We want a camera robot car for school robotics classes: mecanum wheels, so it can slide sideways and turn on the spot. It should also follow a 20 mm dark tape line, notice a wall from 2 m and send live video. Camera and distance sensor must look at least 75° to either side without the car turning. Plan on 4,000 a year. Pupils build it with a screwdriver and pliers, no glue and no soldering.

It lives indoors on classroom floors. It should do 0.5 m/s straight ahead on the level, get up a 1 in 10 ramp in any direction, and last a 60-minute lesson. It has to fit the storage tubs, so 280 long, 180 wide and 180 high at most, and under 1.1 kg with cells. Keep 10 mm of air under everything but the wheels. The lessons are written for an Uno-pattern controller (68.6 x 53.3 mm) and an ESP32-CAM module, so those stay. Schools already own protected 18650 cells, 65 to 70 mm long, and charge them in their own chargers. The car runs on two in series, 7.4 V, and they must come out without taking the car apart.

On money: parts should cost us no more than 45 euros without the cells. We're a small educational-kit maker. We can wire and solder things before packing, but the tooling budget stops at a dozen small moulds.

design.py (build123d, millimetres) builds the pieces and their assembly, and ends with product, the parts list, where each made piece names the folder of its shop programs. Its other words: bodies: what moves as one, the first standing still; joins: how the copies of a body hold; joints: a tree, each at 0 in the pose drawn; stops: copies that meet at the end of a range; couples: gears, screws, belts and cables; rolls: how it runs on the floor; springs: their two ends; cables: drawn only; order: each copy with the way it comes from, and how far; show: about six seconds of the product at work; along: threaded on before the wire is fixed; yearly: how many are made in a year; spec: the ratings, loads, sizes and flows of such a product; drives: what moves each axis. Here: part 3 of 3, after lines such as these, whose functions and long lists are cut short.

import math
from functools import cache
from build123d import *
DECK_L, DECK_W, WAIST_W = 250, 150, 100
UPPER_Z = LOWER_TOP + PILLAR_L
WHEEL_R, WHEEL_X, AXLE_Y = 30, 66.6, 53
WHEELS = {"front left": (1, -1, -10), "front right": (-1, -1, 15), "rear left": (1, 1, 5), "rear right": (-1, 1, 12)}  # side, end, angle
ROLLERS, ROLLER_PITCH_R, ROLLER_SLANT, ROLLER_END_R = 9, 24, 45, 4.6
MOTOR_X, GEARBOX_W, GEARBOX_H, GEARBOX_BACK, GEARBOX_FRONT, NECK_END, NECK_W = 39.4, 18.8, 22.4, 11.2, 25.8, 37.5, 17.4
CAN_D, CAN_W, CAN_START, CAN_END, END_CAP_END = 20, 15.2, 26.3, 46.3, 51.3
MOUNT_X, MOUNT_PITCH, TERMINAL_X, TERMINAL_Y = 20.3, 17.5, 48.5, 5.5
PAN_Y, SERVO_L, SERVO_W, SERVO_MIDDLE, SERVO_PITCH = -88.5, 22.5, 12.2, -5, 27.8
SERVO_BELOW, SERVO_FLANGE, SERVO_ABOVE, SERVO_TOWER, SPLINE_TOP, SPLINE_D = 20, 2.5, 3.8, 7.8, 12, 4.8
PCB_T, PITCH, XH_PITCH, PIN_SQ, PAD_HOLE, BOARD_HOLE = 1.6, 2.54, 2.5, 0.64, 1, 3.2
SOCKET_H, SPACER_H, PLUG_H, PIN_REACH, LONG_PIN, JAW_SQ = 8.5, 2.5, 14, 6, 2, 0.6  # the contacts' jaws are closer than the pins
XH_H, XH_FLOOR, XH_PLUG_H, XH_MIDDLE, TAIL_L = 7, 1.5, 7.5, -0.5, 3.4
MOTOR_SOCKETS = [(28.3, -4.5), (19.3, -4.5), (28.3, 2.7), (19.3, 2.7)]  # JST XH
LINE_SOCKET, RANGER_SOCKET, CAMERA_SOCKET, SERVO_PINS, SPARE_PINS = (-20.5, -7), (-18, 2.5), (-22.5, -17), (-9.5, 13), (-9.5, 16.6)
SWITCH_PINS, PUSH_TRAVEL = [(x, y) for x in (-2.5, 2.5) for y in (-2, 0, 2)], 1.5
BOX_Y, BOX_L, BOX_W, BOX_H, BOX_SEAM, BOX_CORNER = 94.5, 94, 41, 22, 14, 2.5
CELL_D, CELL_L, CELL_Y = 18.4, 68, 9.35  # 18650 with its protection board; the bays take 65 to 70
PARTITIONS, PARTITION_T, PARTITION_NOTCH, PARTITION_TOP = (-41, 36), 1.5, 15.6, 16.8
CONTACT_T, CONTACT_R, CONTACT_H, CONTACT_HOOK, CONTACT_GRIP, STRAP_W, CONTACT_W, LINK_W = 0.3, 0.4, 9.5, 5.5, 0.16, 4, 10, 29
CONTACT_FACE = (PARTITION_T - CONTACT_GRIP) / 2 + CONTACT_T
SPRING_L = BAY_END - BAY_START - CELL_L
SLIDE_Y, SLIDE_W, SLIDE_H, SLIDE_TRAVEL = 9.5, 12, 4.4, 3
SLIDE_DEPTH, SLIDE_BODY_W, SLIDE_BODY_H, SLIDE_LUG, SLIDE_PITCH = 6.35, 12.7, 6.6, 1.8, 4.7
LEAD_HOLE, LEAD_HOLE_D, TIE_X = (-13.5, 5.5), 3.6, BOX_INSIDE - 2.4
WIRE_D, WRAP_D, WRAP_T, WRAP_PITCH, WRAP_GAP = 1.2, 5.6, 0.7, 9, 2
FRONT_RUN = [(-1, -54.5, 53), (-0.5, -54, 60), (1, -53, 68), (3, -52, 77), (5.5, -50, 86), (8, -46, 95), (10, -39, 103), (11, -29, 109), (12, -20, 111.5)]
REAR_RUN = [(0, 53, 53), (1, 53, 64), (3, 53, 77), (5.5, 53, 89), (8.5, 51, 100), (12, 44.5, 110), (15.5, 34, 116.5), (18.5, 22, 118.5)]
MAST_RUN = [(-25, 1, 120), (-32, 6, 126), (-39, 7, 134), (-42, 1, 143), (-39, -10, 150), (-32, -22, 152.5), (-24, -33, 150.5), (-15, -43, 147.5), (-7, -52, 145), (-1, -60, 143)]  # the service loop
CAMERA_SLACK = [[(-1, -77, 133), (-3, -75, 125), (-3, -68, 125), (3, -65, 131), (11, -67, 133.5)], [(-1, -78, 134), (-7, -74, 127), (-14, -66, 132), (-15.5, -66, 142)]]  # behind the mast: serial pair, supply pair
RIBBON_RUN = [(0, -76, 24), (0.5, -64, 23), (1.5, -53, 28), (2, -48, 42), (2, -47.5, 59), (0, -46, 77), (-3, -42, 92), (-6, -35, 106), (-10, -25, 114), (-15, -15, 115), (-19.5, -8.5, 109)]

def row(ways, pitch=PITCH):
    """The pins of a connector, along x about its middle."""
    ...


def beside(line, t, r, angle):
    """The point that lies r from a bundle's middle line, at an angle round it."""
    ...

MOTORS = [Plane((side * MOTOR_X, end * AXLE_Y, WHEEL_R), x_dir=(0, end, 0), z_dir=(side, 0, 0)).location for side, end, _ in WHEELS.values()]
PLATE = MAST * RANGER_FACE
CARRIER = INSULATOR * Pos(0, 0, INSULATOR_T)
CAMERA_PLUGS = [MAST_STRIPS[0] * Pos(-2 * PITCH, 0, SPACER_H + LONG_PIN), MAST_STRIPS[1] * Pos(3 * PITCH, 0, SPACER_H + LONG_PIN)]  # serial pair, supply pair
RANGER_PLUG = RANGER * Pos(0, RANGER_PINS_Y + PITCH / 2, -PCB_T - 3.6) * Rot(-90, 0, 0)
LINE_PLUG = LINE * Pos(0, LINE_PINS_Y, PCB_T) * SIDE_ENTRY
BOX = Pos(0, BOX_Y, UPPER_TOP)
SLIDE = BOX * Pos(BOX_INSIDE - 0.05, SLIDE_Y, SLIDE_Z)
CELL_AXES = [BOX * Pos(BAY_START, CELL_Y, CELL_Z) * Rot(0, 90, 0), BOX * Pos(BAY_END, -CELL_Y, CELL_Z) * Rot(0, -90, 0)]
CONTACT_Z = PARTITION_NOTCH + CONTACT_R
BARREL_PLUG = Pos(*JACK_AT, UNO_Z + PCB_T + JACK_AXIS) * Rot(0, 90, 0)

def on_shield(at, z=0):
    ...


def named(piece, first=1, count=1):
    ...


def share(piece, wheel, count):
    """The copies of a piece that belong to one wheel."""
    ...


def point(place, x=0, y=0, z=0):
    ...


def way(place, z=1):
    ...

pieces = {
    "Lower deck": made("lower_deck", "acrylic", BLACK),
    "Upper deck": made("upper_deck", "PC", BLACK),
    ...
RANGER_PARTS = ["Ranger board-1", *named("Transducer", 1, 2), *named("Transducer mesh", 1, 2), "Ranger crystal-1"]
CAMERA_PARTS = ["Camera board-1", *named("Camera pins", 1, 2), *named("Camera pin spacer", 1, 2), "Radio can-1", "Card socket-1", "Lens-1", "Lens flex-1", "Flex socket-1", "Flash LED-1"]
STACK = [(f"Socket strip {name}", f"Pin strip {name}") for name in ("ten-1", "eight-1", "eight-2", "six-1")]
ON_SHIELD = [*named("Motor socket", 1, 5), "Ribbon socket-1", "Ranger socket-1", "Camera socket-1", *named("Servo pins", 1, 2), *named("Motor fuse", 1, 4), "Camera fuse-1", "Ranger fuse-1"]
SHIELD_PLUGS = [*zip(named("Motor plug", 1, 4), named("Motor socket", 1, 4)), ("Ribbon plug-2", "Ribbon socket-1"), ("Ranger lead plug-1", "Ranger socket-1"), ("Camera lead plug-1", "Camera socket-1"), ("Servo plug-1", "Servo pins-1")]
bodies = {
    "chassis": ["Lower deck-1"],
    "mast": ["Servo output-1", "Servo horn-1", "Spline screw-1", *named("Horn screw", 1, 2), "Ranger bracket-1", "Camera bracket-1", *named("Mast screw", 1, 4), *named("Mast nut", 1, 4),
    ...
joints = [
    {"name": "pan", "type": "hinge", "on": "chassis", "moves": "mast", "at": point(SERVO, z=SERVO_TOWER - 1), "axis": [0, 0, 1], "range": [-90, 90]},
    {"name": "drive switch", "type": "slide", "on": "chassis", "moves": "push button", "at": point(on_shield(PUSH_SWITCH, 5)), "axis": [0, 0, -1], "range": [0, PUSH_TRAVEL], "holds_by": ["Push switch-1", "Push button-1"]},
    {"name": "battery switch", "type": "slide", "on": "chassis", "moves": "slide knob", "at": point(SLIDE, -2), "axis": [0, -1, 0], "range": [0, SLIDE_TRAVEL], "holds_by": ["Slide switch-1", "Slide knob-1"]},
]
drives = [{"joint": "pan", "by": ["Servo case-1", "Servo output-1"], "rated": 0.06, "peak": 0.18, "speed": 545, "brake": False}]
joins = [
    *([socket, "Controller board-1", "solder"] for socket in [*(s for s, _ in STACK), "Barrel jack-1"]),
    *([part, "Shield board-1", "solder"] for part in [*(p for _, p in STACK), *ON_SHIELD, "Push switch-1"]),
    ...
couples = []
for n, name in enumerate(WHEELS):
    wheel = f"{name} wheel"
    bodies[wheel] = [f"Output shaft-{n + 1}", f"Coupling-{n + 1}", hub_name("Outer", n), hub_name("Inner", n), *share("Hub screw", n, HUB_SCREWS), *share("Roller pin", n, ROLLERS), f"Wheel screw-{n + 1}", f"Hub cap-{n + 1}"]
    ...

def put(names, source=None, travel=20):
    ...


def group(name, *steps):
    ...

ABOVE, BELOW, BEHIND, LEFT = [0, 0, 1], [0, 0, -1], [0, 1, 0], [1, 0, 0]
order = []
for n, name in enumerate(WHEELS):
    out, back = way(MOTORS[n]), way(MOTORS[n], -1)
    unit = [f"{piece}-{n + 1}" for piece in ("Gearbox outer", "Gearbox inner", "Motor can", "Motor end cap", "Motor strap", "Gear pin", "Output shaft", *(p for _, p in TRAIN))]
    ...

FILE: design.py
order += [
    group("line sensor", put("Line board-1"), put("Side socket-1", ABOVE), put("Ribbon plug-1", BEHIND)),
    group("controller", put("Controller board-1"), put([*(s for s, _ in STACK), "Barrel jack-1"], ABOVE)),
    group("shield", put("Shield board-1"), put([p for _, p in STACK], BELOW), put(ON_SHIELD, ABOVE), put(["Push switch-1", "Push button-1"], ABOVE)),
    group("link", put("Link contact-1"), put("Cell spring-1", LEFT)),
    group("minus contact", put("Cell contact-2"), put("Cell spring-2", [-1, 0, 0])),
    group("battery", put("Battery box-1"), put(["@link", "@minus contact", "Cell contact-1"], ABOVE), put(["Slide switch-1", "Slide knob-1"], ABOVE), {"put": ["Lead tie-1"], "in_place": "tied"}),
    group("top", put("Upper deck-1"), put(["Servo case-1", "Servo output-1"], BELOW), put(named("Servo screw", 1, 2), ABOVE), put(named("Servo nut", 1, 2), BELOW, 25),
          put(named("Board pillar", 1, 4), ABOVE), put(named("Board screw", 1, 4), BELOW), put("@controller", ABOVE), put(named("Board screw", 5, 4), ABOVE),
          put("@battery", ABOVE), put(named("Box screw", 1, 4), ABOVE, 30), put(named("Box nut", 1, 4), BELOW)),
    group("carrier", put("Carrier board-1"), put(named("Carrier socket", 1, 2), way(CARRIER)),
          *({"put": [f"Carrier pins-{k}", f"Carrier pin spacer-{k}"], "from": way(CARRIER, -1), "travel": 20} for k in (1, 2))),
    group("mast", put("Ranger bracket-1"), put("Servo horn-1", BELOW), put(named("Horn screw", 1, 2), ABOVE, 45),
          put("Camera bracket-1", way(PLATE, -1)), put(named("Mast screw", 1, 2), way(PLATE)), put(named("Mast nut", 1, 2), way(PLATE, -1)),
          put(RANGER_PARTS, way(PLATE, -1), 30), put(named("Ranger screw", 1, 4), way(PLATE)), put(named("Ranger nut", 1, 4), way(PLATE, -1)),
          put("Carrier insulator-1", way(CARRIER)), put("@carrier", way(CARRIER)), put(named("Mast screw", 3, 2), way(CARRIER)), put(named("Mast nut", 3, 2), way(CARRIER, -1)), put(CAMERA_PARTS, way(CARRIER))),
    put("Lower deck-1"),
    put([f"@{name} drive" for name in WHEELS], ABOVE), put(named("Block screw", 1, 8), BELOW, 12),
    put(named("Line screw", 1, 2), BELOW), put(named("Line nut", 1, 2), ABOVE), put("@line sensor", ABOVE, 30), put(named("Line nut", 3, 2), ABOVE),
    put(named("Deck pillar", 1, 6), ABOVE), put(named("Deck screw", 1, 6), BELOW, 12),
    put("@top", ABOVE, 40), put(named("Deck screw", 7, 6), ABOVE),
    *(put(step, way(MOTORS[n]), 35) for n, name in enumerate(WHEELS) for step in (f"Coupling-{n + 1}", f"@{name} hub", f"Hub cap-{n + 1}", f"Wheel screw-{n + 1}")),
    put("@mast", ABOVE), put("Spline screw-1", ABOVE, 12),
    put("@shield", ABOVE), put([plug for plug, _ in SHIELD_PLUGS], ABOVE),
    put("Ranger plug-1", way(RANGER_PLUG), 7), put(named("Camera plug", 1, 2), way(CARRIER, -1), 10),
    {"put": ["Front wrap-1", "Rear wrap-1", "Mast wrap-1"], "in_place": "wound"},
    put(named("Cell", 1, 2), ABOVE, 25), put("Battery lid-1", ABOVE), put("Barrel plug-1", LEFT, 12),
]


def fixed(*points):
    return [["chassis", [round(v, 2) for v in p]] for p in points]


def bundled(run, r, angle):
    """One wire's way through a wrap or along the ribbon."""
    line = Edge.make_spline([Vector(p) for p in run])
    count = round(line.length / 7)
    return [["chassis", [round(v, 2) for v in beside(line, k / count, r, angle)], [round(v, 3) for v in line.tangent_at(k / count)]] for k in range(count + 1)]


def into(place, x, y, z, body="chassis"):
    """A wire's end in the top of a plug."""
    return [[body, point(place, x, y, z), way(place, -1)]]


def out_of(place, x, y, z, body="chassis"):
    return [[body, point(place, x, y, z), way(place)]]


def wire(colour, *parts, d=WIRE_D):
    return {"d": d, "finish": f"{colour} plastic", "through": [p for part in parts for p in part]}


# Supply rails and what they feed
#   BAT  7.4 V (8.4 full): 1.1 A running, 2 A with all wheels at rated torque, 4.7 A with all four starting or stalled. Source: two protected 18650 cells in series,
#        6 A slide switch, twin lead and 5 A barrel plug to the controller, its reverse-polarity transistor, a resettable fuse and two 3 A VIN pins of the stack.
#        All of these bear the stall. The fuse holds 2 A and is sure to trip at 3.5 A: it lets a start pass, and opens on a short or when all four wheels stay blocked.
#   5V   controller: AMS1117-5.0 from VIN, 0.1 A, for the ATmega328P and the CH340C.
#   VM   shield: VIN through a transistor that the blue latching switch turns on, so that it cuts every drive; feeds the four bridges. A3 measures it.
#   +5V  shield: AP63205 step-down from VM, 2 A, for the servo, camera, ranger, line board and the shield's logic.
#        The camera is fed through a 0.5 A resettable fuse and the ranger through one of 0.2 A, in case their plugs go on backwards.
#   USB  each port has a TVS array, and feeds its own board through a 0.5 A resettable fuse; a diode on the carrier keeps the camera's port off the shield's rails.
# Loads
#   Wheel motors: one DRV8231A bridge each (3.7 A peak), which limits the current to 1.2 A; the program keeps the mean voltage at the motor to 5 V.
#        A 0.5 A resettable fuse between each bridge and its XH socket is there to open when that wheel stays blocked; it is sure to only from 1 A.
#        Each has its own speed and direction pin: front left D11 and D8, rear left D6 and D7, front right D5 and D4, rear right D3 and D2.
#        A red and black pair runs from each can's tags through the front or rear wrap to its XH plug. There are no brakes or encoders.
#   Pan servo: pulse from D9; its brown, red and orange lead runs through the front wrap to the three pins.
#   Ranger: D12 trigger, D13 echo; four wires through the mast wrap. Camera: serial on D0 and D1 through open-drain buffers; four wires through the mast wrap.
#        The wrap bows out in a loop, and beyond it each branch is longer than the way to its plug at either end of the pan.
#   Line board: three analogue levels on A0 to A2, whose threshold the program learns on the floor; five-way ribbon through the front hole.
RED, DARK, ORANGE, BROWN = "#d0202e", "#1c1c1e", "#f08a24", "#6b3a22"
XH_TOP, RING = XH_FLOOR + XH_PLUG_H, 1.5
cables = []
for n, (side, end, _) in enumerate(WHEELS.values()):
    for k, colour in enumerate((RED, DARK)):
        low = -1 if k == 0 else 1
        tag = (side * (MOTOR_X - CAN_W / 2 - 1), end * (AXLE_Y + TERMINAL_X), WHEEL_R + low * TERMINAL_Y)
        plug_x, plug_y = MOTOR_SOCKETS[n][0] + low * XH_PITCH / 2, MOTOR_SOCKETS[n][1] + XH_MIDDLE
        under = fixed((side * 23, end * 98, 27.5 + 3 * k), (side * 17.5, end * 89, 27.5 + k), (side * 13, end * 77, 27 + 2 * k), (side * (7 - k), end * 64, 31 + 2 * k), (side * (2.5 - k) - (end < 0), end * (56 + k), 43))
        slot = (RING, 25 + 50 * k) if side > 0 else (0, 0) if k else (RING, 170)
        over = fixed((plug_x - 5, -13.5, 111.5 - k), (plug_x - 0.8, plug_y - 1.5, 106)) if end < 0 else fixed((plug_x / 2 + 9.5, 12, 116.5), (plug_x, plug_y + 1.5, 107))
        cables.append(wire(colour, [["chassis", list(tag), [-side, 0, 0]]], under, bundled(FRONT_RUN if end < 0 else REAR_RUN, *slot), over, into(on_shield((plug_x, plug_y)), 0, 0, XH_TOP)))
for (x, _), colour, slot in zip(row(3), (BROWN, RED, ORANGE), (222, 270, 318)):
    lay, exit_y = x * WIRE_D / PITCH, PAN_Y + SERVO_MIDDLE + SERVO_L / 2
    cables.append(wire(colour, [["chassis", [lay, exit_y, UPPER_Z - SERVO_BELOW + 2.5], BEHIND]], fixed((lay + 1, -75, 36), (lay + 1.5, -67, 33.5), (lay, -59.5, 38)), bundled(FRONT_RUN, RING, slot),
                       fixed((lay + 10, -9, 114.5), (lay + 3, 2, 118), (lay - 5, 10, 116.5)), into(on_shield(SERVO_PINS), x, 0, SPACER_H + PLUG_H)))
for x, _ in row(5, XH_PITCH):
    cables.append(wire("#d9d5ea", out_of(LINE_PLUG, -x, XH_MIDDLE, XH_TOP), bundled(RIBBON_RUN, x * 0.5, 0), into(on_shield(LINE_SOCKET), x, XH_MIDDLE, XH_TOP)))
for k, ((x, _), colour) in enumerate(zip(row(4), ("#cdb8dc", "#f2f2f2", "#f0c030", "#8c8c92"))):  # ranger: supply, trigger, echo, ground; it stands pins up, so the order turns round
    cables.append(wire(colour, out_of(on_shield(RANGER_SOCKET), x * XH_PITCH / PITCH, XH_MIDDLE, XH_TOP), fixed((-18.5 + x * 0.7, 1, 107), (-20.5 + x * 0.5, -0.5, 113.5)), bundled(MAST_RUN, RING, 200 + 47 * k),
                       fixed((4 - x * 0.5, -67, 136), (4 - x * 0.5, -72, 126)), [["mast", point(RANGER_PLUG, -x * 0.8, 9, PLUG_H + 7)]], into(RANGER_PLUG, -x, 0, PLUG_H, "mast")))
for k, ((x, _), colour) in enumerate(zip(row(4), ("#28a884", "#4a62b0", DARK, RED))):  # camera: the serial pair, then the supply pair
    run, lay = bundled(MAST_RUN, *((RING, 40 + 50 * k) if k < 3 else (0, 0))), 1.3 * (k % 2)
    slack = [["mast", [x1, y + lay, z + lay]] for x1, y, z in CAMERA_SLACK[k // 2]]
    cables.append(wire(colour, out_of(on_shield(CAMERA_SOCKET, SOCKET_H), x, 0, PLUG_H), fixed((x * 0.7 - 21, -13.5, 118), (x * 0.5 - 20.5, -6, 118.5)), run,
                       fixed((1 - x * 0.5, -68, 141)), slack, into(CAMERA_PLUGS[k // 2], row(2)[k % 2][0], 0, PLUG_H, "mast")))
TAG_X, TAG_Z, LUG_X = PARTITIONS[1] + CONTACT_FACE, CONTACT_Z - CONTACT_HOOK + 1.5, -SLIDE_DEPTH - SLIDE_LUG / 2
LEAD_RUN = [(54.5, 78, 64), (54, 70.5, 62.8), (45, 66, 61.5), (31, 58, 61), (23, 46, 62), (27, 35, 66.5), (48, 30, 74), (68, 27.5, 79), (76, 25, 81), (77, 18.5, 82.8)]
MINUS_WAY = [point(BOX, TAG_X, -CELL_Y, TAG_Z), point(BOX, 37.9, -11.4, 9.2), point(BOX, 39.2, -13.4, 6.6)]
PLUS_WAY = [point(SLIDE, LUG_X, SLIDE_PITCH, 0.4), point(BOX, 38.1, 11, 14.8), point(BOX, 38.1, 4.2, 14.8), point(BOX, 38.4, -1, 12.2), point(BOX, 37.9, -8.2, 6.2), point(BOX, 39.2, -11.45, 5.6)]
for k, inside in ((-1, MINUS_WAY), (1, PLUS_WAY)):
    hole = [["chassis", point(BOX, x, LEAD_HOLE[0] + 0.75 * k, LEAD_HOLE[1]), LEFT] for x in (TIE_X - 0.8, BOX_L / 2 + 1)]
    cables.append(wire(DARK, fixed(*inside), hole, fixed(*((x, y, z + 0.75 * (k + 1)) for x, y, z in LEAD_RUN)), into(BARREL_PLUG, -0.75 * k, 0, 32), d=1.5))
cables.append(wire(RED, fixed(point(BOX, TAG_X, CELL_Y, TAG_Z + 1.2), point(SLIDE, LUG_X + 0.5, 0, 0.4))))

product = {
    "name": "Mecanum-wheel camera robot car",
    "yearly": 4000,
    "pieces": pieces,
    "bodies": bodies,
    "joins": joins,
    "joints": joints,
    "couples": couples,
    "drives": drives,
    "stops": [{"joint": joint, "at": at, "between": pair} for joint, travel, pair in (("drive switch", PUSH_TRAVEL, ["Push button-1", "Push switch-1"]), ("battery switch", SLIDE_TRAVEL, ["Slide knob-1", "Slide switch-1"])) for at in (0, travel)],
    "springs": [{"copy": f"Cell spring-{k + 1}", "from": ["chassis", point(axis)], "to": ["chassis", point(axis, z=SPRING_L)]} for k, axis in enumerate(CELL_AXES)],
    "rolls": {"along": [0, -1, 0], "wheels": [[f"{name} wheel", *share("Roller tread", n, ROLLERS)] for n, name in enumerate(WHEELS)]},
    "cables": cables,
    "order": order,
    "show": [
        {"move": {"roll": 190}, "seconds": 1.5},
        {"move": {"pan": 80}, "seconds": 0.8},
        {"move": {"pan": -80}, "seconds": 1.4},
        {"move": {"pan": 0}, "seconds": 0.8},
        {"move": {"roll": 0}, "seconds": 1.5},
    ],
    "spec": {"size": [163, DECK_L, 158], "grams": 970, "volts": 7.4},
}
